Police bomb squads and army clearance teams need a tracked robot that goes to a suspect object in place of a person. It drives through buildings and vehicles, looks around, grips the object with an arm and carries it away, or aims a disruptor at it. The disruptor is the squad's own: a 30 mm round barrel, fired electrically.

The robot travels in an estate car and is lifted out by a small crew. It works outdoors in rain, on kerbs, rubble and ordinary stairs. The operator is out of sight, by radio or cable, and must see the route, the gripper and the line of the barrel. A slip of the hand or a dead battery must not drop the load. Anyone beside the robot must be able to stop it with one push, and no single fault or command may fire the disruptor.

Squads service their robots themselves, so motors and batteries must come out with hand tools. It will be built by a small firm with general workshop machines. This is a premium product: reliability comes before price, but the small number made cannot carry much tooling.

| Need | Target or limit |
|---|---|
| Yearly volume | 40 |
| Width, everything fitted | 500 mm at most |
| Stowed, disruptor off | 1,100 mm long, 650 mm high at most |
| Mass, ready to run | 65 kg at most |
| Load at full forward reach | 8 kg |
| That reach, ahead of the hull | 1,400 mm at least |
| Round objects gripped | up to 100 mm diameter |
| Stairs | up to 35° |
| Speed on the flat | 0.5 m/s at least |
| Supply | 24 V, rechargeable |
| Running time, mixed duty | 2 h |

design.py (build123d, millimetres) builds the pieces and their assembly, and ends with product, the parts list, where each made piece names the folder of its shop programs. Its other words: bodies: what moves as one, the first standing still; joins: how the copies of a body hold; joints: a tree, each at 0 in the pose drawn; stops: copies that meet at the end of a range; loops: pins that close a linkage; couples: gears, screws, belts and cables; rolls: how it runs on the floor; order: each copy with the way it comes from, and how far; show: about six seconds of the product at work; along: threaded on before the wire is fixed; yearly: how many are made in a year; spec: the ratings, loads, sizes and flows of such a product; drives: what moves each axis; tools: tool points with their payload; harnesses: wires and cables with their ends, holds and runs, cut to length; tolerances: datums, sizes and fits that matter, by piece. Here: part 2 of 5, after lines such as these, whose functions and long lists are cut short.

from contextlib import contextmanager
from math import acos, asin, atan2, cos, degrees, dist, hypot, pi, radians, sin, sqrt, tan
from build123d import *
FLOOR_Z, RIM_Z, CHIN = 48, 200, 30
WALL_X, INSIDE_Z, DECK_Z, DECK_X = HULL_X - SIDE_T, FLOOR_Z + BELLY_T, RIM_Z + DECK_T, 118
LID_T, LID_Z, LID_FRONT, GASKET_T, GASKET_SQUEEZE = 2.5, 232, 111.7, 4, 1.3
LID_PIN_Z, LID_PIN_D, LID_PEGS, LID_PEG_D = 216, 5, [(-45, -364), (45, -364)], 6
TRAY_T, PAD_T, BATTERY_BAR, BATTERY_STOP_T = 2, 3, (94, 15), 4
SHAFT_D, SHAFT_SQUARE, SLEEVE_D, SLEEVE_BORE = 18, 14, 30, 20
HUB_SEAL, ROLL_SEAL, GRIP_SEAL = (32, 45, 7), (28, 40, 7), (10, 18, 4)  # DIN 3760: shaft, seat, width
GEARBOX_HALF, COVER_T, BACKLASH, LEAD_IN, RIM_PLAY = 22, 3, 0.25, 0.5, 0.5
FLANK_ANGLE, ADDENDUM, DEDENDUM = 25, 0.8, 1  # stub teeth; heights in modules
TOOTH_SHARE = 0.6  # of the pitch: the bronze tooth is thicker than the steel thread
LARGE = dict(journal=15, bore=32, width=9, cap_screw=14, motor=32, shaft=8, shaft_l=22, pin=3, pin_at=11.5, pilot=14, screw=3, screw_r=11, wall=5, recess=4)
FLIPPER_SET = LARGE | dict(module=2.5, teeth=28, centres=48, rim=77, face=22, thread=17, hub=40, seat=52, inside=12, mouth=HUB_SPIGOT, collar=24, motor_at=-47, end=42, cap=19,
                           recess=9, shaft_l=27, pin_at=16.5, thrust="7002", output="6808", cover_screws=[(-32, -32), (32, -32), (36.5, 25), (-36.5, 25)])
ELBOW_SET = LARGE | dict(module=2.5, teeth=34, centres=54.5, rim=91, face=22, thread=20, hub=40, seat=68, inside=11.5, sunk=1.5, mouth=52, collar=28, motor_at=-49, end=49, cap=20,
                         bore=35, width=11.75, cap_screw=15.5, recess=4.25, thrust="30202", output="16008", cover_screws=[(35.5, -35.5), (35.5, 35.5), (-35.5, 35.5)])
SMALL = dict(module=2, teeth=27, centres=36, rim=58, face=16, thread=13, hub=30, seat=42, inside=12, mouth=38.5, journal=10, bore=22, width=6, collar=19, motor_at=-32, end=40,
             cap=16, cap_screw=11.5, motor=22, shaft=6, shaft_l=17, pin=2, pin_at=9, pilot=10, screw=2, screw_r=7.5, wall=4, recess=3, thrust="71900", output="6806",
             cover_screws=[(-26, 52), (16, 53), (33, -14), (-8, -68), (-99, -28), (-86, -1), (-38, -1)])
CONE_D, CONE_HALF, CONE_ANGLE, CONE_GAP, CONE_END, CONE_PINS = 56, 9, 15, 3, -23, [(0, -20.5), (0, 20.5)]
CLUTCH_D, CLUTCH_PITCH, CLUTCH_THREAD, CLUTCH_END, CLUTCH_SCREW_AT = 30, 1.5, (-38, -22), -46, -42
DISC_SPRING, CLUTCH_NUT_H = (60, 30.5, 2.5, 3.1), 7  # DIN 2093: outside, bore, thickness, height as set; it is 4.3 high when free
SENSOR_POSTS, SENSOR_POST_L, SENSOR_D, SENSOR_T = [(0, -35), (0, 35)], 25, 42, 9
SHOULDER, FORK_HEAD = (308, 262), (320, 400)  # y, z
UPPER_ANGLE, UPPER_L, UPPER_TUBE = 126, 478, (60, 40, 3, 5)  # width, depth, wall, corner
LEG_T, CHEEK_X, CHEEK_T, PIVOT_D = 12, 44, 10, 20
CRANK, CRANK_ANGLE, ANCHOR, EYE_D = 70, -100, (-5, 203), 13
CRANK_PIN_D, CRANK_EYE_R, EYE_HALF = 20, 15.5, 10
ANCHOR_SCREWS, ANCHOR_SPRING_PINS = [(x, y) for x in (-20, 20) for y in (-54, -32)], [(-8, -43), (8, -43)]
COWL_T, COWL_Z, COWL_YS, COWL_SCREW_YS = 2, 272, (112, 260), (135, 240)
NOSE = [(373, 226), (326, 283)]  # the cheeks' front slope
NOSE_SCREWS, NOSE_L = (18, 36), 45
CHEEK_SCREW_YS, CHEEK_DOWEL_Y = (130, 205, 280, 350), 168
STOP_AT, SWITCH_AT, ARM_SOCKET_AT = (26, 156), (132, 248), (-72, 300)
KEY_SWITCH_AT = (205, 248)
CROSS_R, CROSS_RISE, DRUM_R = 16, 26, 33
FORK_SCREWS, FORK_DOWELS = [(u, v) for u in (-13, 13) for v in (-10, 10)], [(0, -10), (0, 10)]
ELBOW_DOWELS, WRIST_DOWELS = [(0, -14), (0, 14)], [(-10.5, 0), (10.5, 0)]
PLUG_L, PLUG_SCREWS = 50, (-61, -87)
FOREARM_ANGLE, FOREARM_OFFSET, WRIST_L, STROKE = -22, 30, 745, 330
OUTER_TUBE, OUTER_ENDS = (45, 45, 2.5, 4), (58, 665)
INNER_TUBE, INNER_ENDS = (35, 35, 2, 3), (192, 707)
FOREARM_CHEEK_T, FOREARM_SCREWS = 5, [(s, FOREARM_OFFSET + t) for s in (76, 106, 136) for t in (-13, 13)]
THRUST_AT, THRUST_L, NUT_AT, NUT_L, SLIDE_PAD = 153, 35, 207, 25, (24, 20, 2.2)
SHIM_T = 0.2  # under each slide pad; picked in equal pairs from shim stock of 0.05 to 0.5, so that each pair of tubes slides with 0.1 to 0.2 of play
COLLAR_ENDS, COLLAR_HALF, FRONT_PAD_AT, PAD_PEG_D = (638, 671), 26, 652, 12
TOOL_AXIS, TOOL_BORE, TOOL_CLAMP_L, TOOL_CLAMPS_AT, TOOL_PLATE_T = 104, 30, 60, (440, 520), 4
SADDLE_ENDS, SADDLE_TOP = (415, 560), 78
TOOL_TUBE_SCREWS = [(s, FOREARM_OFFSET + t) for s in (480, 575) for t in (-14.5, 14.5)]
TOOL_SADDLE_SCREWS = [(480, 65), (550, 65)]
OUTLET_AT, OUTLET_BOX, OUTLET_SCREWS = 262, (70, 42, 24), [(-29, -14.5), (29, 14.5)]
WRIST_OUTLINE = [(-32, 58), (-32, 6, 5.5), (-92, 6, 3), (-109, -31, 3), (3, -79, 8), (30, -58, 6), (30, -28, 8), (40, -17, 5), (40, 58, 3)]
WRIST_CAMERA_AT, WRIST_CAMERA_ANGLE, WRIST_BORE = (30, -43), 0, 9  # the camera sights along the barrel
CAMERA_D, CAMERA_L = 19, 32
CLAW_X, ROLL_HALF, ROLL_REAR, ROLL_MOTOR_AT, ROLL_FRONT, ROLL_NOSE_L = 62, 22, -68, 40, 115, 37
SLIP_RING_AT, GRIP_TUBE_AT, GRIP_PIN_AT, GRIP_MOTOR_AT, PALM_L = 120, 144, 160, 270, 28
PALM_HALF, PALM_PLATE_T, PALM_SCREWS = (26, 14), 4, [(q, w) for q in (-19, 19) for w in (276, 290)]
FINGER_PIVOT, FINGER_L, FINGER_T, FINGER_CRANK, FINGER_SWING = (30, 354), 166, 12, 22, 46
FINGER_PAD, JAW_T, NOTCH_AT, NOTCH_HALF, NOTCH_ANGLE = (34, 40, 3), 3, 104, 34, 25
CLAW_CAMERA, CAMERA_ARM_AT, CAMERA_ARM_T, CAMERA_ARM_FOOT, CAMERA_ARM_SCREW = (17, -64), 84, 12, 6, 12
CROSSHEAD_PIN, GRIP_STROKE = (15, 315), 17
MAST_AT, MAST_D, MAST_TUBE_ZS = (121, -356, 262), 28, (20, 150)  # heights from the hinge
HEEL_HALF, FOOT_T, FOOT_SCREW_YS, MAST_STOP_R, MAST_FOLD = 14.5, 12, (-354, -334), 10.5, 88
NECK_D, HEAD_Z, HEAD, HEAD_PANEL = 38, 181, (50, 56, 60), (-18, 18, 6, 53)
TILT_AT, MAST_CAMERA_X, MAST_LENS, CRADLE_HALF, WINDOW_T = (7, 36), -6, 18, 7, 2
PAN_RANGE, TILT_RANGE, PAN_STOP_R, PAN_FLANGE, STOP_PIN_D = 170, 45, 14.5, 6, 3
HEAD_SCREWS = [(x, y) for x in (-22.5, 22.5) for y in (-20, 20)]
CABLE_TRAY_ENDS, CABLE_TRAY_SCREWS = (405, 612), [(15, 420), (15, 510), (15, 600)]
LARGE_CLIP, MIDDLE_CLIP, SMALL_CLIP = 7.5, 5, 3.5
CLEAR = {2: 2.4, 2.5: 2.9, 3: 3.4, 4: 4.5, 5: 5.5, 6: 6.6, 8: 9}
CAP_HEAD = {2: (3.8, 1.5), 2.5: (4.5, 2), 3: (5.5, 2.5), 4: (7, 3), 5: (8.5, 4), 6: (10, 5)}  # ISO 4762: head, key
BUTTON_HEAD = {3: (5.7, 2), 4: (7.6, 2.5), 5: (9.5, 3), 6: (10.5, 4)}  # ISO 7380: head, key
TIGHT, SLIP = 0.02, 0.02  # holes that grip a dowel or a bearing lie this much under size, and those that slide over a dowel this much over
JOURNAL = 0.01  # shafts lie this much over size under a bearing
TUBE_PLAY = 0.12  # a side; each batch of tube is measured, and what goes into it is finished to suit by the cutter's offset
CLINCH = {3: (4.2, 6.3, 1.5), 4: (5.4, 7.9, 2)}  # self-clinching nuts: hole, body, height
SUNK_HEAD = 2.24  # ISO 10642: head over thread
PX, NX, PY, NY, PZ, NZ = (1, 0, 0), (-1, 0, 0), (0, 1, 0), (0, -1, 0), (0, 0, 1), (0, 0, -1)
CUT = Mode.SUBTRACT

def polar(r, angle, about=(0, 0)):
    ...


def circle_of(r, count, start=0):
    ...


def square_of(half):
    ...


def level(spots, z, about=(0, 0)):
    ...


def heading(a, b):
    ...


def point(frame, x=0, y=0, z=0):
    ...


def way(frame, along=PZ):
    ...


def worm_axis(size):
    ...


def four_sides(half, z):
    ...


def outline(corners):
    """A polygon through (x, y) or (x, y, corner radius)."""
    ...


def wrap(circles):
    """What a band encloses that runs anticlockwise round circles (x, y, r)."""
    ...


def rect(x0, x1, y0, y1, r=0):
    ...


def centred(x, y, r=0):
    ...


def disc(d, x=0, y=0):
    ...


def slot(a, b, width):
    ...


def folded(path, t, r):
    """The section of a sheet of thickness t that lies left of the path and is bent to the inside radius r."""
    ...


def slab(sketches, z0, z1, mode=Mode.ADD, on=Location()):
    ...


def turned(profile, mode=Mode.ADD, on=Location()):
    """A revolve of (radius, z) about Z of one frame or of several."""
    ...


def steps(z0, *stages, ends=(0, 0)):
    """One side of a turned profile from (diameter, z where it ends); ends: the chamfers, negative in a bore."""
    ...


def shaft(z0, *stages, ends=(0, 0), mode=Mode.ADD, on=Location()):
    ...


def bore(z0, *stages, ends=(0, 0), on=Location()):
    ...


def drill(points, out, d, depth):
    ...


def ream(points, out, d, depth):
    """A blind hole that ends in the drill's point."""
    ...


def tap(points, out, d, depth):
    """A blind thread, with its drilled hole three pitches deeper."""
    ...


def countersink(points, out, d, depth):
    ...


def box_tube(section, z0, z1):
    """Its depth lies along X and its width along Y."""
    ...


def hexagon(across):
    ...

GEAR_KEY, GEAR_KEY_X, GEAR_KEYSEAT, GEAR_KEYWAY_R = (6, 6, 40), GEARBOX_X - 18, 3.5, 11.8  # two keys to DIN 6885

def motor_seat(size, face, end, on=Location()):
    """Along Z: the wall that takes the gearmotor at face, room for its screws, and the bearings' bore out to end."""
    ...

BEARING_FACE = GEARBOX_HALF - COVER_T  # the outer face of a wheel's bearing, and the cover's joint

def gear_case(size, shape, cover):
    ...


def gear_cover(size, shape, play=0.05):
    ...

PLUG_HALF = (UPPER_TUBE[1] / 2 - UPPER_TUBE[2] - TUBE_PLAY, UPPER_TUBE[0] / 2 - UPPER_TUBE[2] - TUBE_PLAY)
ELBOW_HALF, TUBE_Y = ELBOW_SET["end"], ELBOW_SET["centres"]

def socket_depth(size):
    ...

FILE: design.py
def motor_socket(size, z):
    """A bore for the gearmotor's shaft, and a slot for its cross pin."""
    drill([(0, 0, z)], NZ, size["shaft"], socket_depth(size))
    slab(centred(10, size["pin"] / 2 + 0.05), z, z + size["pin"] + 1.5, CUT)


def worm_radii(size):
    pitch = size["centres"] - size["module"] * size["teeth"] / 2
    return pitch - DEDENDUM * size["module"], pitch, pitch + ADDENDUM * size["module"]


def worm_gap(size, r):
    return pi * size["module"] * TOOTH_SHARE + BACKLASH + 2 * (r - worm_radii(size)[1]) * tan(radians(FLANK_ANGLE))


def worm_blank(size, spare=0):
    """The motor's end slides into its bearing; spare: what is left on the journals' diameter for grinding."""
    root, _, tip = worm_radii(size)
    end, neck, journal = size["collar"] + size["width"], 2 * root - 0.5, size["journal"] + spare
    socket = [(0, socket_depth(size) - end), (size["shaft"] / 2, socket_depth(size) - end), (size["shaft"] / 2, -end)]
    return [*socket, *steps(-end, (journal - JOURNAL, -size["collar"]), (neck, -size["thread"]), (2 * tip, size["thread"]), (neck, size["collar"]), (journal + JOURNAL, end),
                            ends=[0.4 + spare / 2] * 2), (0, end)]


def worm(size):
    """One start, right hand, straight flanks."""
    root, pitch, tip = worm_radii(size)
    lead = pi * size["module"]
    turned(worm_blank(size))
    gap = outline([(r, k * worm_gap(size, r) / 2) for r, k in ((root, -1), (tip + 0.3, -1), (tip + 0.3, 1), (root, 1))])
    with BuildLine(mode=Mode.PRIVATE) as one_turn:
        Helix(lead, lead, pitch)
    groove = sweep((Plane.XZ * gap).faces(), one_turn.line, is_frenet=True, mode=Mode.PRIVATE)
    for k in range(-4, 4):
        add(Pos(0, 0, (k + 0.25) * lead) * Rot(0, 0, 90) * groove, mode=CUT)
    motor_socket(size, -size["collar"] - size["width"])


def make_worm():
    with BuildPart() as large_worm:
        worm(FLIPPER_SET)
    return large_worm.part


def make_elbow_worm():
    with BuildPart() as elbow_worm:
        worm(ELBOW_SET)
    return elbow_worm.part


def make_wrist_worm():
    with BuildPart() as wrist_worm:
        worm(SMALL)
    return wrist_worm.part


def wheel_rim(size):
    """Its throat is an arc round the worm's axis."""
    half, r, throat = size["face"] / 2, size["rim"] / 2, worm_radii(size)[1] - ADDENDUM * size["module"]
    wrap_angle = acos((size["centres"] - r) / throat)
    edge = throat * sin(wrap_angle)
    return [(r, -half), (r, -edge), (size["centres"] - throat / cos(wrap_angle), 0, throat), (r, edge), (r, half)]


def gear_blank(size, z0, z1, hole):
    hub, half, inside = size["hub"], size["face"] / 2, size["inside"]
    near, far = steps(z0, (hub + JOURNAL, -inside), (hub + 3.5, -half), ends=(0.5, 0)), steps(half, (hub + 3.5, inside), (hub + JOURNAL, z1), ends=(0, 0.5))
    return near + wheel_rim(size) + far + steps(z0, (hole, z1), ends=(-0.5, -0.5))[::-1]


def gap_section(size, z):
    """What the worm's thread, with its backlash and a full radius on its tip, sweeps out of the wheel at z from the middle plane."""
    m, flank, (root, _, tip) = size["module"], radians(FLANK_ANGLE), worm_radii(size)
    pitch = m * size["teeth"] / 2
    half_thread = lambda r: (pi * m - worm_gap(size, r) + BACKLASH) / 2

    def touched(r, x, lean):
        """The wheel's point that this point of the thread meets; lean: its normal's angle from the worm's radius."""
        depth = sqrt(r * r - z * z)
        y, on_helix = size["centres"] - depth, x - m / 2 * asin(z / r)
        along = (y - pitch) * sin(lean) / (m / 2 * z / r ** 2 * sin(lean) - depth / r * cos(lean))
        return polar(hypot(along, y), degrees(atan2(y, along) + (along - on_helix) / pitch))

    nose, height = half_thread(tip) / cos(flank), (tip - root + m / 4) * (1 - (z / tip) ** 2) ** 1.5  # the gap runs out toward the faces
    radii = [hypot(sqrt(tip * tip - z * z) - (k / 6) ** 1.5 * height, z) for k in range(7)]
    left, right = ([touched(r, k * half_thread(r), k * (pi / 2 - flank)) for r in radii] for k in (-1, 1))
    bottom = [touched(tip + nose * (cos(lean) - sin(flank)), nose * sin(lean), lean) for lean in (k / 4 * (pi / 2 - flank) for k in range(-3, 4))]
    with BuildSketch(Plane.XY.offset(z)) as section:
        with BuildLine():
            Spline(left[::-1] + bottom + right)
            Line(right[-1], left[-1])
        make_face()
    return section.sketch.face()


def worm_wheel(size, blank):
    """Throated: its teeth wrap the worm, and bear along lines across the whole face."""
    # The hobber feeds only along the axis, so the gaps are ball milled to a worm hob's form, with a full radius at the root
    turned(blank)
    gap = loft([gap_section(size, k / 5 * (size["face"] / 2 + 0.1)) for k in range(-5, 6)], mode=Mode.PRIVATE)
    add([Rot(0, 0, 360 * (k + 0.5) / size["teeth"]) * gap for k in range(size["teeth"])], mode=CUT)


def cone_at(z):
    return CONE_D / 2 - (CONE_HALF - abs(z)) * tan(radians(CONE_ANGLE)), z


HUB_FACE, RIM_HALF = GEARBOX_HALF + 0.5, FLIPPER_SET["face"] / 2
FLIPPER_BLANK = wheel_rim(FLIPPER_SET) + [cone_at(z) for z in (RIM_HALF, 1, -1, -RIM_HALF)]
ELBOW_SCREWS, CLAW_SCREWS = circle_of(14, 4, 45), circle_of(9.5, 4, 45)
ELBOW_BLANK = gear_blank(ELBOW_SET, -HUB_FACE, HUB_FACE, 16)
WRIST_BLANK = gear_blank(SMALL, -BEARING_FACE, HUB_FACE, WRIST_BORE)  # the claw's wires pass along the axis


def make_flipper_gear():
    with BuildPart() as gear:
        worm_wheel(FLIPPER_SET, FLIPPER_BLANK)
    return gear.part


def clutch_face(end):
    """A cone for the wheel, then the shoulder and seat of a bearing."""
    hub = FLIPPER_SET["hub"]
    return [cone_at(CONE_GAP / 2), cone_at(CONE_HALF), (CONE_D / 2, CONE_HALF + 1.5), *steps(CONE_HALF + 1.5, (hub + 3.5, FLIPPER_SET["inside"]), (hub + JOURNAL, end), ends=(0, 0.5)), (0, end)]


def make_clutch_hub():
    start, stop = CLUTCH_THREAD
    with BuildPart() as hub:
        turned([(0, CLUTCH_END), *steps(CLUTCH_END, (27.7, start), (CLUTCH_D, stop), (27.7, stop + 3), (CLUTCH_D, CONE_GAP / 2), ends=(0.5, 0)), *clutch_face(BEARING_FACE)])
        bore(CLUTCH_END, (SHAFT_D + 0.03, BEARING_FACE), ends=(0.5, 0.5))
        slab(centred(GEAR_KEYWAY_R, GEAR_KEY[0] / 2 + 0.01), CLUTCH_END, BEARING_FACE, CUT)
        ream(level(CONE_PINS, CONE_GAP / 2), NZ, 5 - TIGHT, 6.5)
        drill([(0, -CLUTCH_D / 2, CLUTCH_SCREW_AT)], NY, 4, 8)
    return hub.part


def make_clutch_cone():
    """It slides on the hub, and on two pins that take its share of the torque."""
    with BuildPart() as cone:
        turned([(0, CONE_GAP / 2), *clutch_face(-CONE_END)])
        bore(CONE_GAP / 2, (CLUTCH_D + 0.05, -CONE_END), ends=(0.5, 0.5))
        ream(level(CONE_PINS, CONE_GAP / 2), NZ, 5.1, 6.5)
    return cone.part


def make_elbow_gear():
    with BuildPart() as gear:
        worm_wheel(ELBOW_SET, ELBOW_BLANK)
        drill(level(ELBOW_DOWELS, HUB_FACE), PZ, 6 + SLIP, 2 * HUB_FACE)
        for k in (-1, 1):
            tap(level(ELBOW_SCREWS, k * HUB_FACE), (0, 0, k), 6, 13)
    return gear.part


def make_wrist_gear():
    with BuildPart() as gear:
        worm_wheel(SMALL, WRIST_BLANK)
        tap(level(CLAW_SCREWS, HUB_FACE), PZ, 5, 12)
        ream(level(WRIST_DOWELS, HUB_FACE), PZ, 4 + SLIP, 12)
    return gear.part


# Shoulder and upper arm

NOSE_ANGLE = heading(*NOSE)


def shoulder_cheek():
    slab(outline([(COWL_YS[0], DECK_Z), (NOSE[0][0], DECK_Z), (*NOSE[0], 3), (*NOSE[1], 16), (288, NOSE[1][1], 16), (272, COWL_Z, 16), (COWL_YS[0], COWL_Z, 3)]), 0, CHEEK_T)
    drill([(*SHOULDER, CHEEK_T)], PZ, PIVOT_D + 4, CHEEK_T)
    tap([(y, DECK_Z, CHEEK_T / 2) for y in CHEEK_SCREW_YS], NY, 5, 12)
    tap([(y, COWL_Z, CHEEK_T / 2) for y in COWL_SCREW_YS], PY, 4, 8)
    tap([(*polar(s, NOSE_ANGLE, NOSE[0]), CHEEK_T / 2) for s in NOSE_SCREWS], (*polar(1, NOSE_ANGLE - 90), 0), 4, 8)
    ream([(COWL_YS[0], LID_PIN_Z, CHEEK_T / 2)], NX, LID_PIN_D - TIGHT, 12)
    ream([(CHEEK_DOWEL_Y, DECK_Z, CHEEK_T / 2)], NY, 6 + SLIP, 12)


def make_left_shoulder_cheek():
    with BuildPart() as cheek:
        shoulder_cheek()
    return cheek.part


def make_right_shoulder_cheek():
    with BuildPart() as cheek:
        shoulder_cheek()
        drill(level([SWITCH_AT, KEY_SWITCH_AT], CHEEK_T), PZ, 20, CHEEK_T)  # M20x1.5 for the main switch and the arming key
    return cheek.part


COWL_X, COWL_LIP_Z = CHEEK_X + CHEEK_T, LID_Z + GASKET_T - GASKET_SQUEEZE
COWL_SCREWS = [(k * (COWL_X - CHEEK_T / 2), y, COWL_Z + COWL_T) for k in (-1, 1) for y in COWL_SCREW_YS]
NOSE_OUT = (0, *polar(1, NOSE_ANGLE - 90))
NOSE_COVER_SCREWS = [(k * (COWL_X - CHEEK_T / 2), *polar(COWL_T, NOSE_ANGLE - 90, polar(s, NOSE_ANGLE, NOSE[0]))) for k in (-1, 1) for s in NOSE_SCREWS]


def make_cowl():
    """Its rear lip sheds rain onto the lid."""
    rear, front = COWL_YS
    with BuildPart() as cowl:
        slab(folded([(rear - 20, COWL_LIP_Z), (rear, COWL_LIP_Z), (rear, COWL_Z), (front, COWL_Z)], COWL_T, COWL_T), -COWL_X - 1, COWL_X + 1, on=Plane.YZ)
        drill(COWL_SCREWS, PZ, CLEAR[4], COWL_T)
        drill([(*STOP_AT, COWL_Z + COWL_T)], PZ, 16.2, COWL_T)
    return cowl.part


def make_cowl_gasket():
    with BuildPart() as gasket:
        slab(rect(-COWL_X, COWL_X, COWL_YS[0] - 20, COWL_YS[0] - 5, 1), 0, GASKET_T)
    return gasket.part


FLAP_T, FELT_T, THRUST_FACE_D = 2, 3, 31


def make_shoulder_flap():  # under the nose cover, it wipes the fork's drum from the front
    with BuildPart() as flap:
        slab(rect(0.3 - CHEEK_X, CHEEK_X - 0.3, NOSE_L - 16, NOSE_L + 3.7), 0, FLAP_T)
    return flap.part


def make_shoulder_felt():  # seals the drum's ends against the cheeks
    with BuildPart() as felt:
        slab(disc(2 * DRUM_R) - disc(THRUST_FACE_D + 1), 0, FELT_T)
    return felt.part


def make_nose_cover():
    with BuildPart() as cover:
        slab(folded([polar(NOSE_L, NOSE_ANGLE, NOSE[0]), NOSE[0], (NOSE[0][0], RIM_Z + 0.5)], COWL_T, COWL_T), -COWL_X - 1, COWL_X + 1, on=Plane.YZ)
        drill(NOSE_COVER_SCREWS, NOSE_OUT, CLEAR[4], COWL_T)
    return cover.part


BUSH_BORE = PIVOT_D + 0.08  # it closes by 0.04 as the bush is pressed in


def make_shoulder_bush():  # its flange is faced to suit the fork's measured width
    with BuildPart() as bush:
        shaft(-1.9, (THRUST_FACE_D, 0), (PIVOT_D + 4.04, CHEEK_T), ends=(0.3, 0.5))
        bore(-1.9, (BUSH_BORE, CHEEK_T), ends=(0.5, 0.5))
    return bush.part


def make_shoulder_pin():
    with BuildPart() as pin:
        shaft(-COWL_X, (PIVOT_D - 0.05, COWL_X), ends=(1, 1))
        slab(rect(PIVOT_D / 2 - 1, PIVOT_D, -10, 10), -6, 6, CUT)  # flat for the set screw
    return pin.part


ANCHOR_HALF, LEG_X = 23, UPPER_TUBE[0] / 2


def make_anchor_pin():
    half = ANCHOR_HALF
    with BuildPart() as pin:
        shaft(-half - 2, (17, -half), (EYE_D - 0.05, half + 0.1), (12.4, half + 1.4), (EYE_D - 0.05, half + 3.5), ends=(0.3, 0.5))  # groove for DIN 471
    return pin.part


def make_crank_pin():
    with BuildPart() as pin:
        shaft(-LEG_X - LEG_T, (CRANK_PIN_D - 0.05, LEG_X + LEG_T), ends=(0.8, 0.8))
    return pin.part


def make_crank_spacer():  # keeps the actuator's eye in the middle of the pin
    with BuildPart() as spacer:
        shaft(EYE_HALF + 0.2, (CRANK_PIN_D + 7, LEG_X), ends=(0.5, 0.5))
        bore(EYE_HALF + 0.2, (CRANK_PIN_D + 0.2, LEG_X), ends=(0.5, 0.5))
    return spacer.part


def make_anchor():
    y, z = ANCHOR
    with BuildPart() as anchor:
        slab(outline([(y - 58, DECK_Z), (y - 14, DECK_Z), (y - 14, z - 14, 6), (y + 14, z - 14, 8), (y + 14, DECK_Z + 16, 8), (y - 58, DECK_Z + 16, 4)]), -28, 28, on=Plane.YZ)
        slab([rect(ANCHOR_HALF, 30, y - 14, y + 20), rect(-30, -ANCHOR_HALF, y - 14, y + 20), rect(-10.2, 10.2, y - 19, y + 30, 5.5)], z - 20, LID_Z, CUT)
        drill([(28, y, z)], PX, EYE_D, 56)
        drill(level(ANCHOR_SCREWS, DECK_Z), NZ, 6, 16)
        drill(level(ANCHOR_SPRING_PINS, DECK_Z), NZ, 6 + SLIP, 16)
    return anchor.part


HEAD_FROM_PIVOT = (FORK_HEAD[0] - SHOULDER[0], FORK_HEAD[1] - SHOULDER[1])
CROSS_SCREWS = [(-5, CROSS_RISE), (9, CROSS_RISE)]


def make_fork_leg():
    """Its lower end is the actuator's crank."""
    head = Pos(*HEAD_FROM_PIVOT) * Rot(0, 0, UPPER_ANGLE)
    with BuildPart() as leg:
        slab([wrap([(0, 0, 17), (*HEAD_FROM_PIVOT, 19.5)]), wrap([(0, 0, 17), (*polar(CRANK, CRANK_ANGLE), CRANK_EYE_R)]), disc(2 * DRUM_R), head * centred(24, 20, 12)], 0, LEG_T)
        drill([(0, 0, LEG_T)], PZ, PIVOT_D, LEG_T)
        drill([(*polar(CRANK, CRANK_ANGLE), LEG_T)], PZ, CRANK_PIN_D, LEG_T)
        drill([point(head, u, v, LEG_T) for u, v in FORK_SCREWS], PZ, CLEAR[6], LEG_T)
        drill([point(head, u, v, LEG_T) for u, v in FORK_DOWELS], PZ, 8 + SLIP, LEG_T)
        drill([(*polar(CRANK + CRANK_EYE_R, CRANK_ANGLE), LEG_T / 2)], (*polar(1, CRANK_ANGLE), 0), 5, CRANK_EYE_R)  # for the crank pin's set screw
        for k, z in ((1, LEG_T), (-1, 0)):
            countersink(level(CROSS_SCREWS, z), (0, 0, k), 5, LEG_T)
        cable_ways("Fork leg")
    return leg.part


def make_cross_piece():
    with BuildPart() as cross:
        slab(wrap([(0, 0, DRUM_R), (0, CROSS_RISE, CROSS_R)]), -LEG_X, LEG_X)
        drill([(0, 0, LEG_X)], PZ, PIVOT_D, 2 * LEG_X)
        drill([(*polar(22, angle), LEG_X) for angle in (165, 215, 265, 315)], PZ, 16, 2 * LEG_X)
        for k in (-1, 1):
            tap(level(CROSS_SCREWS, k * LEG_X), (0, 0, k), 5, 10)
        drill([(DRUM_R, 0, 0)], PX, 6, DRUM_R)
    return cross.part


def make_fork_plug():
    with BuildPart() as plug:
        slab(centred(*PLUG_HALF, 2.5), -22, 24)
        slab(centred(UPPER_TUBE[1] / 2 - 0.5, LEG_X - 0.5, UPPER_TUBE[3]), -24, -22)  # it stops on the tube's end
        for k in (-1, 1):
            tap([(v, k * PLUG_HALF[1], u) for u, v in FORK_SCREWS], (0, k, 0), 6, 12)
        drill([(v, PLUG_HALF[1], u) for u, v in FORK_DOWELS], PY, 8 + SLIP, 2 * PLUG_HALF[1])
    return plug.part


def make_upper_arm():
    """Z runs from the elbow's place on the tube toward the top, and X forward."""
    with BuildPart() as tube:
        box_tube(UPPER_TUBE, -UPPER_L - 22, -ELBOW_HALF)
        drill([(v, LEG_X, u - UPPER_L) for u, v in FORK_SCREWS] + [(0, LEG_X, u) for u in PLUG_SCREWS], PY, CLEAR[6], 2 * LEG_X)
        drill([(v, LEG_X, u - UPPER_L) for u, v in FORK_DOWELS], PY, 8 + SLIP, 2 * LEG_X)
        cable_ways("Upper arm")
    return tube.part


# Forearm and telescope: on the tubes' axis Z runs from the elbow, X points down and Y to the left

def make_forearm_cheek():
    top, low = FOREARM_OFFSET + OUTER_TUBE[1] / 2, FOREARM_OFFSET - OUTER_TUBE[1] / 2
    with BuildPart() as cheek:
        slab(wrap([(0, 0, 25), (142, low + 6, 5), (142, top - 6, 5), (8, top - 21, 20)]), 0, FOREARM_CHEEK_T)
        drill(level(ELBOW_SCREWS, FOREARM_CHEEK_T), PZ, CLEAR[6], FOREARM_CHEEK_T)
        drill(level(FOREARM_SCREWS, FOREARM_CHEEK_T), PZ, CLEAR[5], FOREARM_CHEEK_T)
        drill(level(ELBOW_DOWELS, FOREARM_CHEEK_T), PZ, 6 + SLIP, FOREARM_CHEEK_T)
        cable_ways("Forearm cheek")
    return cheek.part


OUTER_HALF, INNER_HALF = OUTER_TUBE[0] / 2, INNER_TUBE[0] / 2
OUTER_BORE, INNER_BORE = OUTER_HALF - OUTER_TUBE[2], INNER_HALF - INNER_TUBE[2]
THRUST_SCREW_AT, REAR_PAD_AT, REAR_PAD_SCREWS = 6.8, NUT_AT + NUT_L / 2, [(-6, 0), (6, 0)]
TUBE_NUTS = [(4, (FOREARM_OFFSET - t, k * OUTER_HALF, s), (0, k, 0)) for k in (-1, 1) for s, t in TOOL_TUBE_SCREWS]
TUBE_NUTS += [(4, (-t, OUTER_HALF, OUTLET_AT + s), PY) for s, t in OUTLET_SCREWS] + [(3, (OUTER_HALF, *at), PX) for at in CABLE_TRAY_SCREWS]


def make_outer_tube():
    wall = OUTER_TUBE[2] + 1
    with BuildPart() as tube:
        box_tube(OUTER_TUBE, *OUTER_ENDS)
        for k in (-1, 1):
            drill([(FOREARM_OFFSET - t, k * OUTER_HALF, s) for s, t in FOREARM_SCREWS], (0, k, 0), CLEAR[5], wall)
        for d, at, out in TUBE_NUTS:
            drill([at], out, CLINCH[d][0], wall)
        for at, out in four_sides(OUTER_HALF, THRUST_AT + THRUST_SCREW_AT):
            drill([at], out, CLEAR[4], wall)
        for at, out in four_sides(OUTER_HALF, FRONT_PAD_AT):
            drill([at], out, PAD_PEG_D, wall)
        cable_ways("Outer tube")
    return tube.part


NUT_PLATE_T = 5


def make_nut_plate():  # inside the tube, for the cheeks' screws
    with BuildPart() as plate:
        slab(slot((FOREARM_SCREWS[0][0] - 3, 0), (FOREARM_SCREWS[-1][0] + 3, 0), 10), 0, NUT_PLATE_T)
        drill([(s, 0, NUT_PLATE_T) for s, _ in FOREARM_SCREWS[::2]], PZ, 5, NUT_PLATE_T)
    return plate.part

def make_cable_tray():  # the telescope's cable loop rolls in it
    with BuildPart() as tray:
        slab(folded([(10, 40), (OUTER_HALF, 40), (OUTER_HALF, 9)], TRAY_T, TRAY_T), *CABLE_TRAY_ENDS)
        drill([(OUTER_HALF, *at) for at in CABLE_TRAY_SCREWS], NX, CLEAR[3], TRAY_T)
    return tray.part


WRIST_PLUG, WRIST_CLIP_AT, WRIST_SCREWS = (-68, -38), (17, -44), [(-46, -10), (-46, 10), (-61, -10), (-61, 10)]


def make_inner_tube():
    wall = INNER_TUBE[2] + 1
    with BuildPart() as tube:
        box_tube(INNER_TUBE, *INNER_ENDS)
        for s, _ in REAR_PAD_SCREWS:
            for at, out in four_sides(INNER_HALF, REAR_PAD_AT + s):
                drill([at], out, CLEAR[3], wall)
        drill([(t, INNER_HALF, WRIST_L + s) for s, t in WRIST_SCREWS], PY, CLEAR[4], 2 * INNER_HALF)
        cable_ways("Inner tube")
    return tube.part


def make_thrust_block():
    with BuildPart() as block:
        slab(centred(OUTER_BORE - TUBE_PLAY, OUTER_BORE - TUBE_PLAY, 2), 0, THRUST_L)
        motor_seat(LARGE, 0, THRUST_L)
        tap(level(square_of(LARGE["cap_screw"]), THRUST_L), PZ, 4, 9)
        for at, out in four_sides(OUTER_BORE, THRUST_SCREW_AT):
            drill([at], out, 4, 8.5)
    return block.part


THRUST_CAP_T = INNER_ENDS[0] - THRUST_AT - THRUST_L


def make_thrust_cap():
    with BuildPart() as cap:
        slab(centred(19.7, 19.7, 3), 0, THRUST_CAP_T)
        slab(disc(LARGE["bore"] - 0.05), -4, 0)
        drill([(0, 0, -4)], NZ, LARGE["bore"] - 5, 10)
        countersink(level(square_of(LARGE["cap_screw"]), THRUST_CAP_T), PZ, 4, THRUST_CAP_T)
    return cap.part


SEAT, SCREW_PIN_AT = LARGE["wall"] + LARGE["recess"], 44  # from the motor's face


def make_screw_spindle():
    with BuildPart() as spindle:
        shaft(SEAT, (15 + JOURNAL, SEAT + 9), (19, THRUST_L - 13), (15 + JOURNAL, 51), ends=(0.4, 0.4))
        motor_socket(LARGE, SEAT)
        drill([(0, 0, 51)], PZ, 8, 16)
        drill([(10, 0, SCREW_PIN_AT)], PX, 3 - TIGHT, 20)
    return spindle.part


def make_rear_pad():
    with BuildPart() as pad:
        slab(centred(SLIDE_PAD[0] / 2, SLIDE_PAD[1] / 2, 2), 0, SLIDE_PAD[2])
        countersink(level(REAR_PAD_SCREWS, SLIDE_PAD[2] - 0.3), PZ, 3, SLIDE_PAD[2])
        turned([(0, 0), (3.66, 0), (3.36, -0.3), (0, -0.3)], CUT, [Pos(x, y, SLIDE_PAD[2]) for x, y in REAR_PAD_SCREWS])  # the heads lie below the sliding face
    return pad.part


def make_rear_shim():
    with BuildPart() as shim:
        slab(centred(SLIDE_PAD[0] / 2, SLIDE_PAD[1] / 2, 2), 0, SHIM_T)
        drill(level(REAR_PAD_SCREWS, SHIM_T), PZ, CLEAR[3], SHIM_T)
    return shim.part


def make_front_pad():
    with BuildPart() as pad:
        slab(centred(SLIDE_PAD[0] / 2, SLIDE_PAD[1] / 2, 2), -SHIM_T - SLIDE_PAD[2], -SHIM_T)
        slab(disc(PAD_PEG_D + 0.15), -SHIM_T, OUTER_TUBE[2])  # the peg holds it in the tube's wall until the collar's screw is in
        drill([(0, 0, OUTER_TUBE[2])], PZ, 5, 6)  # for a heat-set insert M4
    return pad.part


def make_front_shim():
    with BuildPart() as shim:
        slab(centred(SLIDE_PAD[0] / 2, SLIDE_PAD[1] / 2, 2), 0, SHIM_T)
        drill([(0, 0, SHIM_T)], PZ, PAD_PEG_D + 0.5, SHIM_T)
    return shim.part


def make_collar():
    with BuildPart() as collar:
        slab(centred(COLLAR_HALF, COLLAR_HALF, 6), *COLLAR_ENDS)
        slab(centred(OUTER_HALF + 0.25, OUTER_HALF + 0.25, 3.5), COLLAR_ENDS[0], OUTER_ENDS[1] + 2.5, CUT)
        slab(centred(INNER_HALF + 1.5, INNER_HALF + 1.5, 4), *COLLAR_ENDS, CUT)
        for at, out in four_sides(COLLAR_HALF, FRONT_PAD_AT):
            countersink([at], out, 4, 4)
    return collar.part


def make_wiper():
    with BuildPart() as wiper:
        slab(centred(OUTER_HALF - 0.2, OUTER_HALF - 0.2, 4) - centred(INNER_HALF - 0.3, INNER_HALF - 0.3, INNER_TUBE[3] - 0.3), 0, 3)
    return wiper.part


def make_tool_plate():
    with BuildPart() as plate:
        slab(outline([(468, 9, 5), (590, 9, 5), (626, 57, 8), (680, 57, 4), (680, 79, 10), (595, 79, 5), (596, 100, 20), (548, 124, 50),
                       (474, 130, 6), (474, 76, 4), (452, 56, 8)]), 0, TOOL_PLATE_T)
        drill(level(TOOL_TUBE_SCREWS, TOOL_PLATE_T), PZ, CLEAR[4], TOOL_PLATE_T)
        drill(level(TOOL_SADDLE_SCREWS + TOOL_CLAMP_SCREWS, TOOL_PLATE_T), PZ, CLEAR[4], TOOL_PLATE_T)
        cable_ways("Tool plate")
    return plate.part


SADDLE_H, CLAMP_FOOT, CLAMP_SCREW = SADDLE_TOP - FOREARM_OFFSET - OUTER_HALF, TOOL_AXIS - SADDLE_TOP, 18
TOOL_CLAMP_SCREWS = [(TOOL_CLAMPS_AT[1] + k * CLAMP_SCREW, TOOL_AXIS - 18) for k in (-1, 1)]
SADDLE_SCREWS = [(TOOL_CLAMPS_AT[0] + k * CLAMP_SCREW, z) for k in (-1, 1) for z in (-14, 14)]


def make_tool_saddle():
    with BuildPart() as saddle:
        slab(rect(*SADDLE_ENDS, -OUTER_HALF, OUTER_HALF, 2), -SADDLE_TOP, SADDLE_H - SADDLE_TOP, on=Plane.XZ)
        slab(rect(470, SADDLE_ENDS[1] - 5, -10, 10, 6), -SADDLE_TOP, 0, CUT, Plane.XZ)
        drill([(s, SADDLE_TOP, z) for s, z in SADDLE_SCREWS], PY, CLEAR[5], SADDLE_H)
        drill([(s, SADDLE_TOP - SADDLE_H, z) for s, z in SADDLE_SCREWS], NY, 9.5, SADDLE_H - 8)
        for k in (-1, 1):
            tap(level(TOOL_SADDLE_SCREWS, k * OUTER_HALF), (0, 0, k), 4, 8)
    return saddle.part


def make_tool_clamp():
    """Slit along its top; two screws through the ears draw it onto the barrel. Z lies along the barrel and Y points up."""
    right = [(OUTER_HALF, -CLAMP_FOOT), (OUTER_HALF, 17, 8), (9, 17, 5.5), (9, 33, 2)]
    with BuildPart() as clamp:
        slab(outline(right + [(-c[0], *c[1:]) for c in right[::-1]]), -TOOL_CLAMP_L / 2, TOOL_CLAMP_L / 2)
        slab([disc(TOOL_BORE), rect(-1, 1, 0, 40)], -TOOL_CLAMP_L / 2, TOOL_CLAMP_L / 2, CUT)
        drill([(9, 27.5, k * CLAMP_SCREW) for k in (-1, 1)], PX, CLEAR[5], 9)
        drill([(-9, 27.5, k * CLAMP_SCREW) for k in (-1, 1)], NX, 5, 9)
        tap([(z, -CLAMP_FOOT, s - TOOL_CLAMPS_AT[0]) for s, z in SADDLE_SCREWS], NY, 5, 10)
    return clamp.part


def make_tool_guide():
    with BuildPart() as guide:
        slab(outline([(OUTER_HALF, -CLAMP_FOOT), (OUTER_HALF, 19, 14), (-OUTER_HALF, 19, 14), (-OUTER_HALF, -CLAMP_FOOT)]), -25, 25)
        drill([(0, 0, 25)], PZ, TOOL_BORE + 0.5, 50)
        for k in (-1, 1):
            tap([(k * OUTER_HALF, t - TOOL_AXIS, s - TOOL_CLAMPS_AT[1]) for s, t in TOOL_CLAMP_SCREWS], (k, 0, 0), 4, 8)
    return guide.part


OUTLET_POSTS, OUTLET_SUNK = (-8, 8), 8


def make_outlet_box():
    """Of acetal, so that it insulates the tool outlet's two posts from each other and from the arm; the tube closes its open side."""
    length, width, height = OUTLET_BOX
    with BuildPart() as box:
        slab(centred(length / 2, width / 2, 6), 0, height)
        slab(centred(24, 18, 5.5), 0, height - 3, CUT)
        drill([(s, -t, height) for s, t in OUTLET_SCREWS], PZ, CLEAR[4], height)
        drill([(s, -t, height) for s, t in OUTLET_SCREWS], PZ, 7.5, OUTLET_SUNK)
        drill([(-length / 2, y, 12) for y in OUTLET_POSTS], NX, 6, 12)
        cable_ways("Outlet box")
    return box.part


# Wrist

WRIST_CAMERA = Plane(origin=(*WRIST_CAMERA_AT, 0), x_dir=PZ, z_dir=(*polar(1, WRIST_CAMERA_ANGLE), 0)).location


def make_wrist_housing():
    axis, (rear, shoulder) = worm_axis(SMALL), WRIST_PLUG
    face, low, high = SMALL["motor_at"], SMALL["centres"] - INNER_BORE + TUBE_PLAY, SMALL["centres"] + INNER_BORE - TUBE_PLAY
    with BuildPart() as housing:
        slab(centred(INNER_BORE - TUBE_PLAY, INNER_BORE - TUBE_PLAY, 1.5), rear, shoulder, on=axis)
        slab(outline([(shoulder, low), (face, low, 5.5), (face, low - 6), (face + 1, low), (face + 1, high), (face, high + 6), (face, high, 5.5), (shoulder, high)]), COVER_T - GEARBOX_HALF, GEARBOX_HALF)
        gear_case(SMALL, outline(WRIST_OUTLINE), centred(120, 90))
        motor_seat(SMALL, face, SMALL["end"], axis)
        bore(rear, (SMALL["motor"] + 1, SMALL["motor_at"]), on=axis)
        slab(slot((rear - 5, 0), (shoulder - 12, 0), 9), -60, -SMALL["centres"], CUT, Plane.XZ)  # way for the motor's leads
        slab(outline([(-92, -26, 7.5), (-28, -55, 7.5), (-16, -34, 7.5), (-42, -7, 7.5), (-82, -7, 7.5)]), -GEARBOX_HALF, GEARBOX_HALF - 3, CUT)
        ream([point(WRIST_CAMERA, z=1)], way(WRIST_CAMERA), CAMERA_D + 0.1, CAMERA_L + 28)
        for k in (-1, 1):
            tap([(s, SMALL["centres"] + t, k * INNER_BORE) for s, t in WRIST_SCREWS], (0, 0, k), 4, 7.1)
        ream([(WRIST_CLIP_AT[0] - SMALL_CLIP / 2 - CLIP_REACH, WRIST_CLIP_AT[1], COVER_T - GEARBOX_HALF)], NZ, 4, 2)  # room for the tip of a clip's screw
    return housing.part


def make_wrist_cover():
    with BuildPart() as cover:
        gear_cover(SMALL, outline(WRIST_OUTLINE))
        bore(COVER_T - 0.5, (SMALL["mouth"], COVER_T))
        cable_ways("Wrist cover")
    return cover.part


# Claw

ROLL_OFFSET, ROLL_LUG, ROLL_SCREW = SMALL["centres"], (CLAW_X - HUB_FACE - 10, CLAW_X - HUB_FACE), 17.5


def make_roll_housing():
    with BuildPart() as housing:
        slab(centred(ROLL_HALF, ROLL_HALF), ROLL_REAR, ROLL_FRONT)
        slab(outline([(-ROLL_HALF, -17, 10.5), (-ROLL_HALF, -28), (0, 0), (-ROLL_HALF, 28), (-ROLL_HALF, 17, 10.5), (-ROLL_OFFSET - 17, 17, 17), (-ROLL_OFFSET - 17, -17, 17)]), -ROLL_LUG[1], -ROLL_LUG[0], on=Plane.XZ)
        slab(centred(ROLL_HALF, 28), -ROLL_LUG[1], -ROLL_HALF, on=Plane.XZ)
        drill([(x - ROLL_OFFSET, ROLL_LUG[1], z) for x, z in CLAW_SCREWS], PY, CLEAR[5], 10)
        drill([(-ROLL_OFFSET, ROLL_LUG[1], 0)], PY, WRIST_BORE, 10)
        drill([(t - ROLL_OFFSET, ROLL_LUG[1], -s) for s, t in WRIST_DOWELS], PY, 4 - TIGHT, 10)
        bore(ROLL_REAR, (LARGE["motor"] + 4, ROLL_MOTOR_AT))
        motor_seat(LARGE, ROLL_MOTOR_AT, ROLL_FRONT)
        tap(level(square_of(ROLL_SCREW), ROLL_FRONT), PZ, 3, 10)
        tap(level(square_of(ROLL_SCREW), ROLL_REAR), NZ, 3, 7)
        tap([(CLAW_CAMERA[0], -ROLL_HALF, CAMERA_ARM_AT + k * CAMERA_ARM_SCREW) for k in (-1, 1)], NY, 4, 8)
        cable_ways("Roll housing")
    return housing.part


def make_camera_arm():  # holds the claw's camera where it sees past the palm to the jaws
    (x, y), foot, half = CLAW_CAMERA, -ROLL_HALF - CAMERA_ARM_FOOT, CAMERA_ARM_T / 2
    with BuildPart() as arm:
        slab(wrap([(x, y, 13), (x + 5, -ROLL_HALF, 0), (x - 5, -ROLL_HALF, 0)]), -half, half)
        slab(rect(x - 5, x + 5, foot, -ROLL_HALF), -CAMERA_ARM_SCREW - 5, CAMERA_ARM_SCREW + 5)
        drill([(x, y, half)], PZ, CAMERA_D + 0.1, CAMERA_ARM_T)
        drill([(x, foot, k * CAMERA_ARM_SCREW) for k in (-1, 1)], NY, CLEAR[4], CAMERA_ARM_FOOT)
    return arm.part


def make_roll_cover():
    with BuildPart() as cover:
        slab(centred(ROLL_HALF, ROLL_HALF, 2), 0, 3)
        drill(level(square_of(ROLL_SCREW), 3), PZ, CLEAR[3], 3)
        cable_ways("Roll cover")
    return cover.part


def make_roll_nose():
    """It holds the outer rings, the slip ring and the seal."""
    with BuildPart() as nose:
        slab(centred(ROLL_HALF, ROLL_HALF, 2), 0, ROLL_NOSE_L)
        slab(disc(LARGE["bore"] - 0.05), -4, 0)
        bore(-4, (LARGE["bore"] - 5, SLIP_RING_AT - ROLL_FRONT), (33, ROLL_NOSE_L - 7), (40, ROLL_NOSE_L))
        drill(level(square_of(ROLL_SCREW), ROLL_NOSE_L), PZ, CLEAR[3], ROLL_NOSE_L)
        drill(level(square_of(ROLL_SCREW), ROLL_NOSE_L), PZ, 6.2, 10)
        drill([(ROLL_HALF, 0, 15)], PX, 4, 7)
        cable_ways("Roll nose")
    return nose.part


def make_roll_spindle():
    start = ROLL_MOTOR_AT + SEAT
    with BuildPart() as spindle:
        shaft(start, (15 + JOURNAL, start + 9), (19, ROLL_FRONT - 13), (15 + JOURNAL, GRIP_PIN_AT + 8), ends=(0.4, 0.4))
        motor_socket(LARGE, start)
        drill([(0, 10, GRIP_PIN_AT)], PY, 5 - TIGHT, 20)
    return spindle.part


PALM_SPIGOT, GRIP_LEAD_R = 14, 10.7


def make_grip_tube():
    with BuildPart() as tube:
        shaft(GRIP_TUBE_AT, (28, GRIP_PIN_AT + 6), (40, GRIP_MOTOR_AT), ends=(0.5, 0.5))
        bore(GRIP_TUBE_AT, (15.03, GRIP_PIN_AT + 10), (34, GRIP_MOTOR_AT), ends=(0.3, 0.5))
        drill([(0, 15, GRIP_PIN_AT)], PY, 5 - TIGHT, 30)
        drill([(GRIP_LEAD_R, 0, GRIP_TUBE_AT)], NZ, 3.8, 28)  # way for the grip motor's leads
        for at, out in four_sides(20, GRIP_MOTOR_AT - PALM_SPIGOT / 2):
            countersink([at], out, 4, 4)
    return tube.part


PALM_CAP_SCREWS = [(q, y) for q in (-12.5, 12.5) for y in (-9, 9)]


def make_palm():
    with BuildPart() as palm:
        slab(centred(*PALM_HALF, 2), 0, PALM_L)
        slab((disc(33.95) & centred(20, 17)) - disc(SMALL["motor"] + 1), -PALM_SPIGOT, 0)
        motor_seat(SMALL, 0, PALM_L)
        for at, out in four_sides(17, -PALM_SPIGOT / 2):
            drill([at], out, 4, 7)
        for k in (-1, 1):
            tap([(q, k * PALM_HALF[1], w - GRIP_MOTOR_AT) for q, w in PALM_SCREWS], (0, k, 0), 4, 8)
        tap(level(PALM_CAP_SCREWS, PALM_L), PZ, 3, 9)
    return palm.part


def make_palm_cap():
    with BuildPart() as cap:
        slab(centred(18, PALM_HALF[1] - 0.3, 2), 0, 4)
        slab(disc(SMALL["bore"] - 0.05), -5, 0)
        drill([(0, 0, 4)], PZ, GRIP_SEAL[1], 9)
        countersink(level(PALM_CAP_SCREWS, 4), PZ, 3, 4)
    return cap.part


GRIP_SEAT, GRIP_THREAD = GRIP_MOTOR_AT + SMALL["wall"] + SMALL["recess"], (CROSSHEAD_PIN[1] - 9, CROSSHEAD_PIN[1] + 8 + GRIP_STROKE)


def make_grip_screw():  # M10
    with BuildPart() as screw:
        shaft(GRIP_SEAT, (10 + JOURNAL, GRIP_SEAT + 6), (13, GRIP_SEAT + 10), (10, GRIP_THREAD[0] - 3), (7.8, GRIP_THREAD[0]), (10, GRIP_THREAD[1]), ends=(0.4, 1))
        motor_socket(SMALL, GRIP_SEAT)
    return screw.part


CROSSHEAD_LUG = 7.5


def make_crosshead():
    with BuildPart() as crosshead:
        slab([centred(PALM_HALF[0], FINGER_T / 2), centred(CROSSHEAD_LUG, PALM_HALF[1] + PALM_PLATE_T)], -8, 8)
        drill([(0, 0, 8)], PZ, 10, 16)
        drill([(k * CROSSHEAD_PIN[0], FINGER_T / 2, 0) for k in (-1, 1)], PY, 5.1, FINGER_T)
    return crosshead.part


def make_palm_plate():
    q, w = FINGER_PIVOT
    right = [(PALM_HALF[0], GRIP_MOTOR_AT, 2), (q + 8, w - 40, 30), (q + 10, w + 10, 10)]
    with BuildPart() as plate:
        slab(outline(right + [(-c[0], *c[1:]) for c in right[::-1]]), 0, PALM_PLATE_T)
        drill(level(PALM_SCREWS, PALM_PLATE_T), PZ, CLEAR[4], PALM_PLATE_T)
        drill([(k * q, w, PALM_PLATE_T) for k in (-1, 1)], PZ, 8 - TIGHT, PALM_PLATE_T)
        slab(rect(-CROSSHEAD_LUG - 0.3, CROSSHEAD_LUG + 0.3, GRIP_THREAD[0] - 1, GRIP_THREAD[1]), 0, PALM_PLATE_T, CUT)  # guides and stops the crosshead
    return plate.part


FINGER_PIN, JAW = polar(FINGER_CRANK, 180 + FINGER_SWING / 2), FINGER_PAD[2] - FINGER_PIVOT[0]
LINK_END = (FINGER_PIVOT[0] + FINGER_PIN[0], FINGER_PIVOT[1] + FINGER_PIN[1])
LINK_L = dist(CROSSHEAD_PIN, LINK_END)
NOTCH = [(JAW + 3.5, NOTCH_AT - NOTCH_HALF), (JAW + 3.5 + NOTCH_HALF * tan(radians(NOTCH_ANGLE)), NOTCH_AT), (JAW + 3.5, NOTCH_AT + NOTCH_HALF)]
FLANKS = [Plane(origin=(*polar(FINGER_PAD[0] / 2, heading(end, NOTCH[1]), end), 0), x_dir=(*polar(1, 90 + k * NOTCH_ANGLE), 0), z_dir=(*polar(1, 180 + k * NOTCH_ANGLE), 0)).location
          for k, end in ((-1, NOTCH[0]), (1, NOTCH[2]))]


def make_finger():
    """From its pivot: Y toward the tip, X away from the other finger. The notch's outer flanks close behind a pipe of up to 115."""
    teeth = [(x, FINGER_L - 8 * k - back) for k in range(3) for x, back in ((-FINGER_PIVOT[0], 3), (-FINGER_PIVOT[0], 5), (JAW, 8))]
    blade = outline([(11, 0), (6, NOTCH_AT + 2, 40), (JAW + 9, FINGER_L, 3), (JAW, FINGER_L), *teeth, NOTCH[2], (*NOTCH[1], 3), NOTCH[0], (-11, 45, 20), (-11, 0)])
    with BuildPart() as finger:
        slab([blade, wrap([(0, 0, 11), (*FINGER_PIN, 6.5)])], -FINGER_T / 2, FINGER_T / 2)
        drill([(0, 0, FINGER_T / 2)], PZ, 12, FINGER_T)
        drill([(*FINGER_PIN, FINGER_T / 2)], PZ, 5.1, FINGER_T)
        drill(level([(-1, 42), (-5, 62)], FINGER_T / 2), PZ, 9, FINGER_T)
        for flank in FLANKS:
            tap([point(flank, z=JAW_T)], way(flank), 3, JAW_T + 8)
    return finger.part


def make_jaw():  # it carries the wide pads, which keep a bar from twisting out
    with BuildPart() as jaw:
        slab(folded(NOTCH, JAW_T, JAW_T), -FINGER_PAD[1] / 2, FINGER_PAD[1] / 2)
        for flank in FLANKS:
            countersink([point(flank, z=JAW_T)], way(flank), 3, JAW_T)
    return jaw.part


def make_finger_bush():
    half = PALM_HALF[1] - 0.1
    with BuildPart() as bush:
        shaft(-half, (12.04, half), ends=(0.4, 0.4))
        bore(-half, (8.1, half))
    return bush.part


def make_finger_pad():
    with BuildPart() as pad:
        slab(centred(FINGER_PAD[0] / 2, FINGER_PAD[1] / 2, 1), 0, FINGER_PAD[2])
    return pad.part


def make_finger_link():
    with BuildPart() as link:
        slab(slot((0, 0), (LINK_L, 0), 11), 0, 3)
        drill([(0, 0, 3), (LINK_L, 0, 3)], PZ, 5 - TIGHT, 3)
    return link.part


# Mast and camera head, from the hinge

def make_mast_foot():
    low, (first, second) = LID_Z - MAST_AT[2], [y - MAST_AT[1] for y in FOOT_SCREW_YS]
    with BuildPart() as foot:
        slab(wrap([(0, 0, 15), (first - 10, low, 0), (second + 10, low, 0), (second + 3, low + 13, 6)]), -FOOT_T, 0)
        drill([(0, 0, 0)], PZ, 8, FOOT_T)
        arc = (disc(2 * MAST_STOP_R + 4.2) - disc(2 * MAST_STOP_R - 4.2)) & outline([(0, 0), polar(30, 90 - MAST_FOLD), (0, 30)])
        slab(arc + disc(4.2, *polar(MAST_STOP_R, 90 - MAST_FOLD)) + disc(4.2, 0, MAST_STOP_R), -5, 0, CUT)  # the stop pin swings in it
        tap([(y, low, -FOOT_T / 2) for y in (first, second)], NY, 6, 11.2)
    return foot.part


def make_mast_heel():
    with BuildPart() as heel:
        shaft(-17, (36, MAST_TUBE_ZS[0]), (MAST_D - 4.1, MAST_TUBE_ZS[0] + 25), ends=(4, 1))
        slab([rect(HEEL_HALF, 20, -20, 20), rect(-20, -HEEL_HALF, -20, 20)], -17, MAST_TUBE_ZS[0], CUT)
        drill([(HEEL_HALF, 0, 0)], PX, 8.1, 2 * HEEL_HALF)
        ream([(-HEEL_HALF, 0, MAST_STOP_R)], NX, 4 - TIGHT, 10)
    return heel.part


SOCKET_Z, PAN_FLOOR = MAST_TUBE_ZS[1] - 42, MAST_TUBE_ZS[1] - 30
PAN_SCREW_Z, PAN_MOTOR_Z, NECK_SCREW_R = PAN_FLOOR - 5, PAN_FLOOR + 2.5, 14


def make_mast_tube():
    with BuildPart() as tube:
        slab(disc(MAST_D) - disc(MAST_D - 4), *MAST_TUBE_ZS)
        drill([(0, MAST_D / 2, PAN_SCREW_Z)], PY, CLEAR[3], 4)
        cable_ways("Mast tube")
    return tube.part


PAN_FACE = MAST_TUBE_ZS[1] + PAN_FLANGE
PAN_SOCKET = steps(SOCKET_Z, (MAST_D - 4.1, MAST_TUBE_ZS[1]), (NECK_D, PAN_FACE), ends=(0.5, 0)) + steps(SOCKET_Z, (3.1, PAN_FLOOR), (20, PAN_FACE), ends=(0, -0.5))[::-1]


def make_pan_socket():  # the neck's stop pin runs in its groove
    width, ends = STOP_PIN_D + 0.2, [polar(PAN_STOP_R, 90 + k * PAN_RANGE) for k in (-1, 1)]
    groove = disc(2 * PAN_STOP_R + width) - disc(2 * PAN_STOP_R - width) - outline([(0, 0), *[(2 * x, 2 * y) for x, y in ends[::-1]]])
    with BuildPart() as socket:
        turned(PAN_SOCKET)
        slab(groove + disc(width, *ends[0]) + disc(width, *ends[1]), PAN_FACE - 3.5, PAN_FACE, CUT)
        drill([(0, 12, PAN_SCREW_Z)], PY, 3, 24)
    return socket.part


def make_neck():
    with BuildPart() as neck:
        shaft(PAN_FLOOR + 0.5, (19.93, PAN_FACE + 0.1), (NECK_D, HEAD_Z), ends=(0.5, 0.5))
        bore(PAN_FLOOR + 0.5, (7, PAN_MOTOR_Z), (16, HEAD_Z))
        ream([(0, PAN_STOP_R, PAN_FACE + 0.1)], NZ, STOP_PIN_D - TIGHT, 7)
        tap(level(circle_of(NECK_SCREW_R, 3, 60), HEAD_Z), PZ, 3, 7)
        drill([(NECK_D / 2, 0, HEAD_Z - 20)], PX, 4, NECK_D / 2)
    return neck.part


HEAD_WALL, HEAD_FLOOR, TILT_SCREWS = 5, 3, [(TILT_AT[0], TILT_AT[1] + k * 7) for k in (-1, 1)]
HEAD_INSIDE = HEAD[0] / 2 - HEAD_WALL
TILT_STOP = (-HEAD[0] / 2, TILT_AT[0] - (CRADLE_HALF + STOP_PIN_D / 2) / cos(radians(TILT_RANGE)), TILT_AT[1])  # the cradle's back meets this pin at both ends


def make_camera_head():
    width, length, height = HEAD
    with BuildPart() as head:
        slab(outline([(-width / 2, -length / 2, 4), (width / 2, -length / 2, 4), (width / 2, length / 2, 1), (-width / 2, length / 2, 1)]), 0, height)
        slab(rect(-HEAD_INSIDE, HEAD_INSIDE, 3 - length / 2, length, 7.5), HEAD_FLOOR, height, CUT)
        slab(rect(*HEAD_PANEL, 4), length / 2 - 1, length / 2, CUT, Plane.XZ)
        drill([(0, 0, HEAD_FLOOR)], PZ, 14, HEAD_FLOOR)
        drill(level(circle_of(NECK_SCREW_R, 3, 60), HEAD_FLOOR), PZ, CLEAR[3], HEAD_FLOOR)
        tap(level(HEAD_SCREWS, height), PZ, 2.5, 6)
        drill([(width / 2, y, z) for y, z in TILT_SCREWS], PX, CLEAR[2], HEAD_WALL)
        drill([TILT_STOP], NX, STOP_PIN_D - TIGHT, HEAD_WALL)
        cable_ways("Camera head")
    return head.part


def make_window():  # closes the head's front; it and the rain cover are bedded in silicone
    with BuildPart() as window:
        slab(centred(HEAD[0] / 2 - 1, HEAD[2] / 2, 1), 0, WINDOW_T)
    return window.part


def make_rain_cover():
    with BuildPart() as cover:
        slab(rect(-HEAD[0] / 2 - 1, HEAD[0] / 2 + 1, -HEAD[1] / 2, HEAD[1] / 2 + 8, 4), 0, 2)
        drill(level(HEAD_SCREWS, 2), PZ, CLEAR[2.5], 2)
    return cover.part


def make_camera_cradle():
    """Z is the camera's line of sight, and X the tilt axis."""
    with BuildPart() as cradle:
        slab(rect(MAST_CAMERA_X - 12.5, 9.5, -12.5, 12.5, 4), -CRADLE_HALF, CRADLE_HALF)
        drill([(MAST_CAMERA_X, 0, CRADLE_HALF)], PZ, CAMERA_D + 0.1, 2 * CRADLE_HALF)
        drill([(9.5, 0, 0)], PX, 3.1, 8)
        drill([(6.5, 0, CRADLE_HALF)], PZ, 3, CRADLE_HALF)
    return cradle.part


# Bought parts

def make_screw(standard, d, length):
    tip, r = min(0.12 * d, 0.6), d / 2
    shank = [(0, -length), (r - tip, -length), (r, tip - length)]
    with BuildPart() as screw:
        if standard == "ISO4762":
            (across, key), top = CAP_HEAD[d], d
            turned(shank + [(r, 0), (across / 2, 0), (across / 2, 0.9 * top), (0.45 * across, top), (0, top)])
        elif standard == "ISO7380":
            (across, key), top = BUTTON_HEAD[d], 0.55 * d
            turned(shank + [(r, 0), (across / 2, 0), (across / 2, 0.15 * top), (0.39 * across, 0.72 * top, 0.6 * d), (0.62 * key, top), (0, top)])
        elif standard == "ISO10642":
            key, top = BUTTON_HEAD[d][1], 0
            turned(shank + [(r, r - SUNK_HEAD * r), (SUNK_HEAD * r, 0), (0, 0)])
        else:
            key, top = r, 0
            turned(shank + [(r, 0), (0, 0)])
        slab(hexagon(key), top - 0.4 * d, top, CUT)
    return screw.part


def make_dowel(d, length):
    with BuildPart() as dowel:
        shaft(0, (d, length), ends=(0.1 * d, 0.1 * d))
    return dowel.part


def make_spring_pin(d, length):
    with BuildPart() as pin:
        shaft(0, (d + SLIP, length), ends=(0.1 * d, 0.1 * d))
        bore(0, (d / 2, length))
    return pin.part


def make_disc_spring():
    outside, hole, t, height = DISC_SPRING
    with BuildPart() as spring:
        turned([(hole / 2, 0), (hole / 2 + 1, 0), (outside / 2, height - t), (outside / 2, height), (outside / 2 - 1, height), (hole / 2, t)])
    return spring.part


def make_clutch_nut():
    with BuildPart() as nut:
        shaft(0, (38, 1), (45, CLUTCH_NUT_H), ends=(0, 0.5))
        bore(0, (CLUTCH_D, CLUTCH_NUT_H))
        slab([Rot(0, 0, angle) * rect(20.5, 24, -2.5, 2.5) for angle in range(0, 360, 90)], 0, CLUTCH_NUT_H, CUT)
    return nut.part


def make_angle_sensor():
    with BuildPart() as case:
        slab(disc(SENSOR_D), 0, SENSOR_T)
        slab(slot(*SENSOR_POSTS, 9), 0, 3)
        bore(0, (SHAFT_D + 9.1, SENSOR_T))
        drill(level(SENSOR_POSTS, 3), PZ, CLEAR[3], 3)
    return case.part


SENSOR_SCREW = (0, SHAFT_D / 2 + 4.5, SENSOR_T + 3.5)


def make_angle_sensor_rotor():
    with BuildPart() as rotor:
        shaft(0, (SHAFT_D + 9, SENSOR_T + 7), ends=(0, 0.5))
        bore(0, (SHAFT_D + 0.04, SENSOR_T + 7), ends=(0.5, 0.5))
        drill([SENSOR_SCREW], PY, 3, 6)
    return rotor.part


def make_sensor_post():
    with BuildPart() as spacer:
        slab(hexagon(5.5), 0, SENSOR_POST_L)
        shaft(-6, (3, 0), ends=(0.3, 0))
        drill([(0, 0, SENSOR_POST_L)], PZ, 3, 7)
    return spacer.part


def make_washer():
    with BuildPart() as washer:
        slab(disc(12) - disc(6.4), 0, 1.6)
    return washer.part


def make_clinch_nut(d):
    hole, body, height = CLINCH[d]
    with BuildPart() as nut:
        shaft(-0.9, (hole, 0), (body, height))
        bore(-0.9, (d, height))
    return nut.part


def make_insert():
    with BuildPart() as insert:
        slab(disc(5) - disc(4), -4, 0)
    return insert.part


def make_tube_cap():  # its ribs are drawn as the tube bends them
    with BuildPart() as cap:
        slab(centred(OUTER_HALF - 0.3, OUTER_HALF - 0.3, OUTER_TUBE[3]), -2, 0)
        slab(centred(OUTER_BORE - 2, OUTER_BORE - 2, 2), 0, 9)
        for z in (2, 5, 8):
            slab(centred(OUTER_BORE + 0.02, OUTER_BORE + 0.02, 1.5), z, z + 1)
        slab(centred(OUTER_BORE - 4, OUTER_BORE - 4, 1), 0, 9, CUT)
    return cap.part


def make_thin_nut(d, across):
    with BuildPart() as nut:
        slab(hexagon(across) - disc(d), 0, d / 2)
    return nut.part


def make_inner_ring(d, outside, width):
    land = d + 0.32 * (outside - d)
    with BuildPart() as ring:
        shaft(0, (land, 0.3 * width), (land - 1.4, 0.7 * width), (land, width))
        bore(0, (d, width), ends=(0.3, 0.3))
    return ring.part
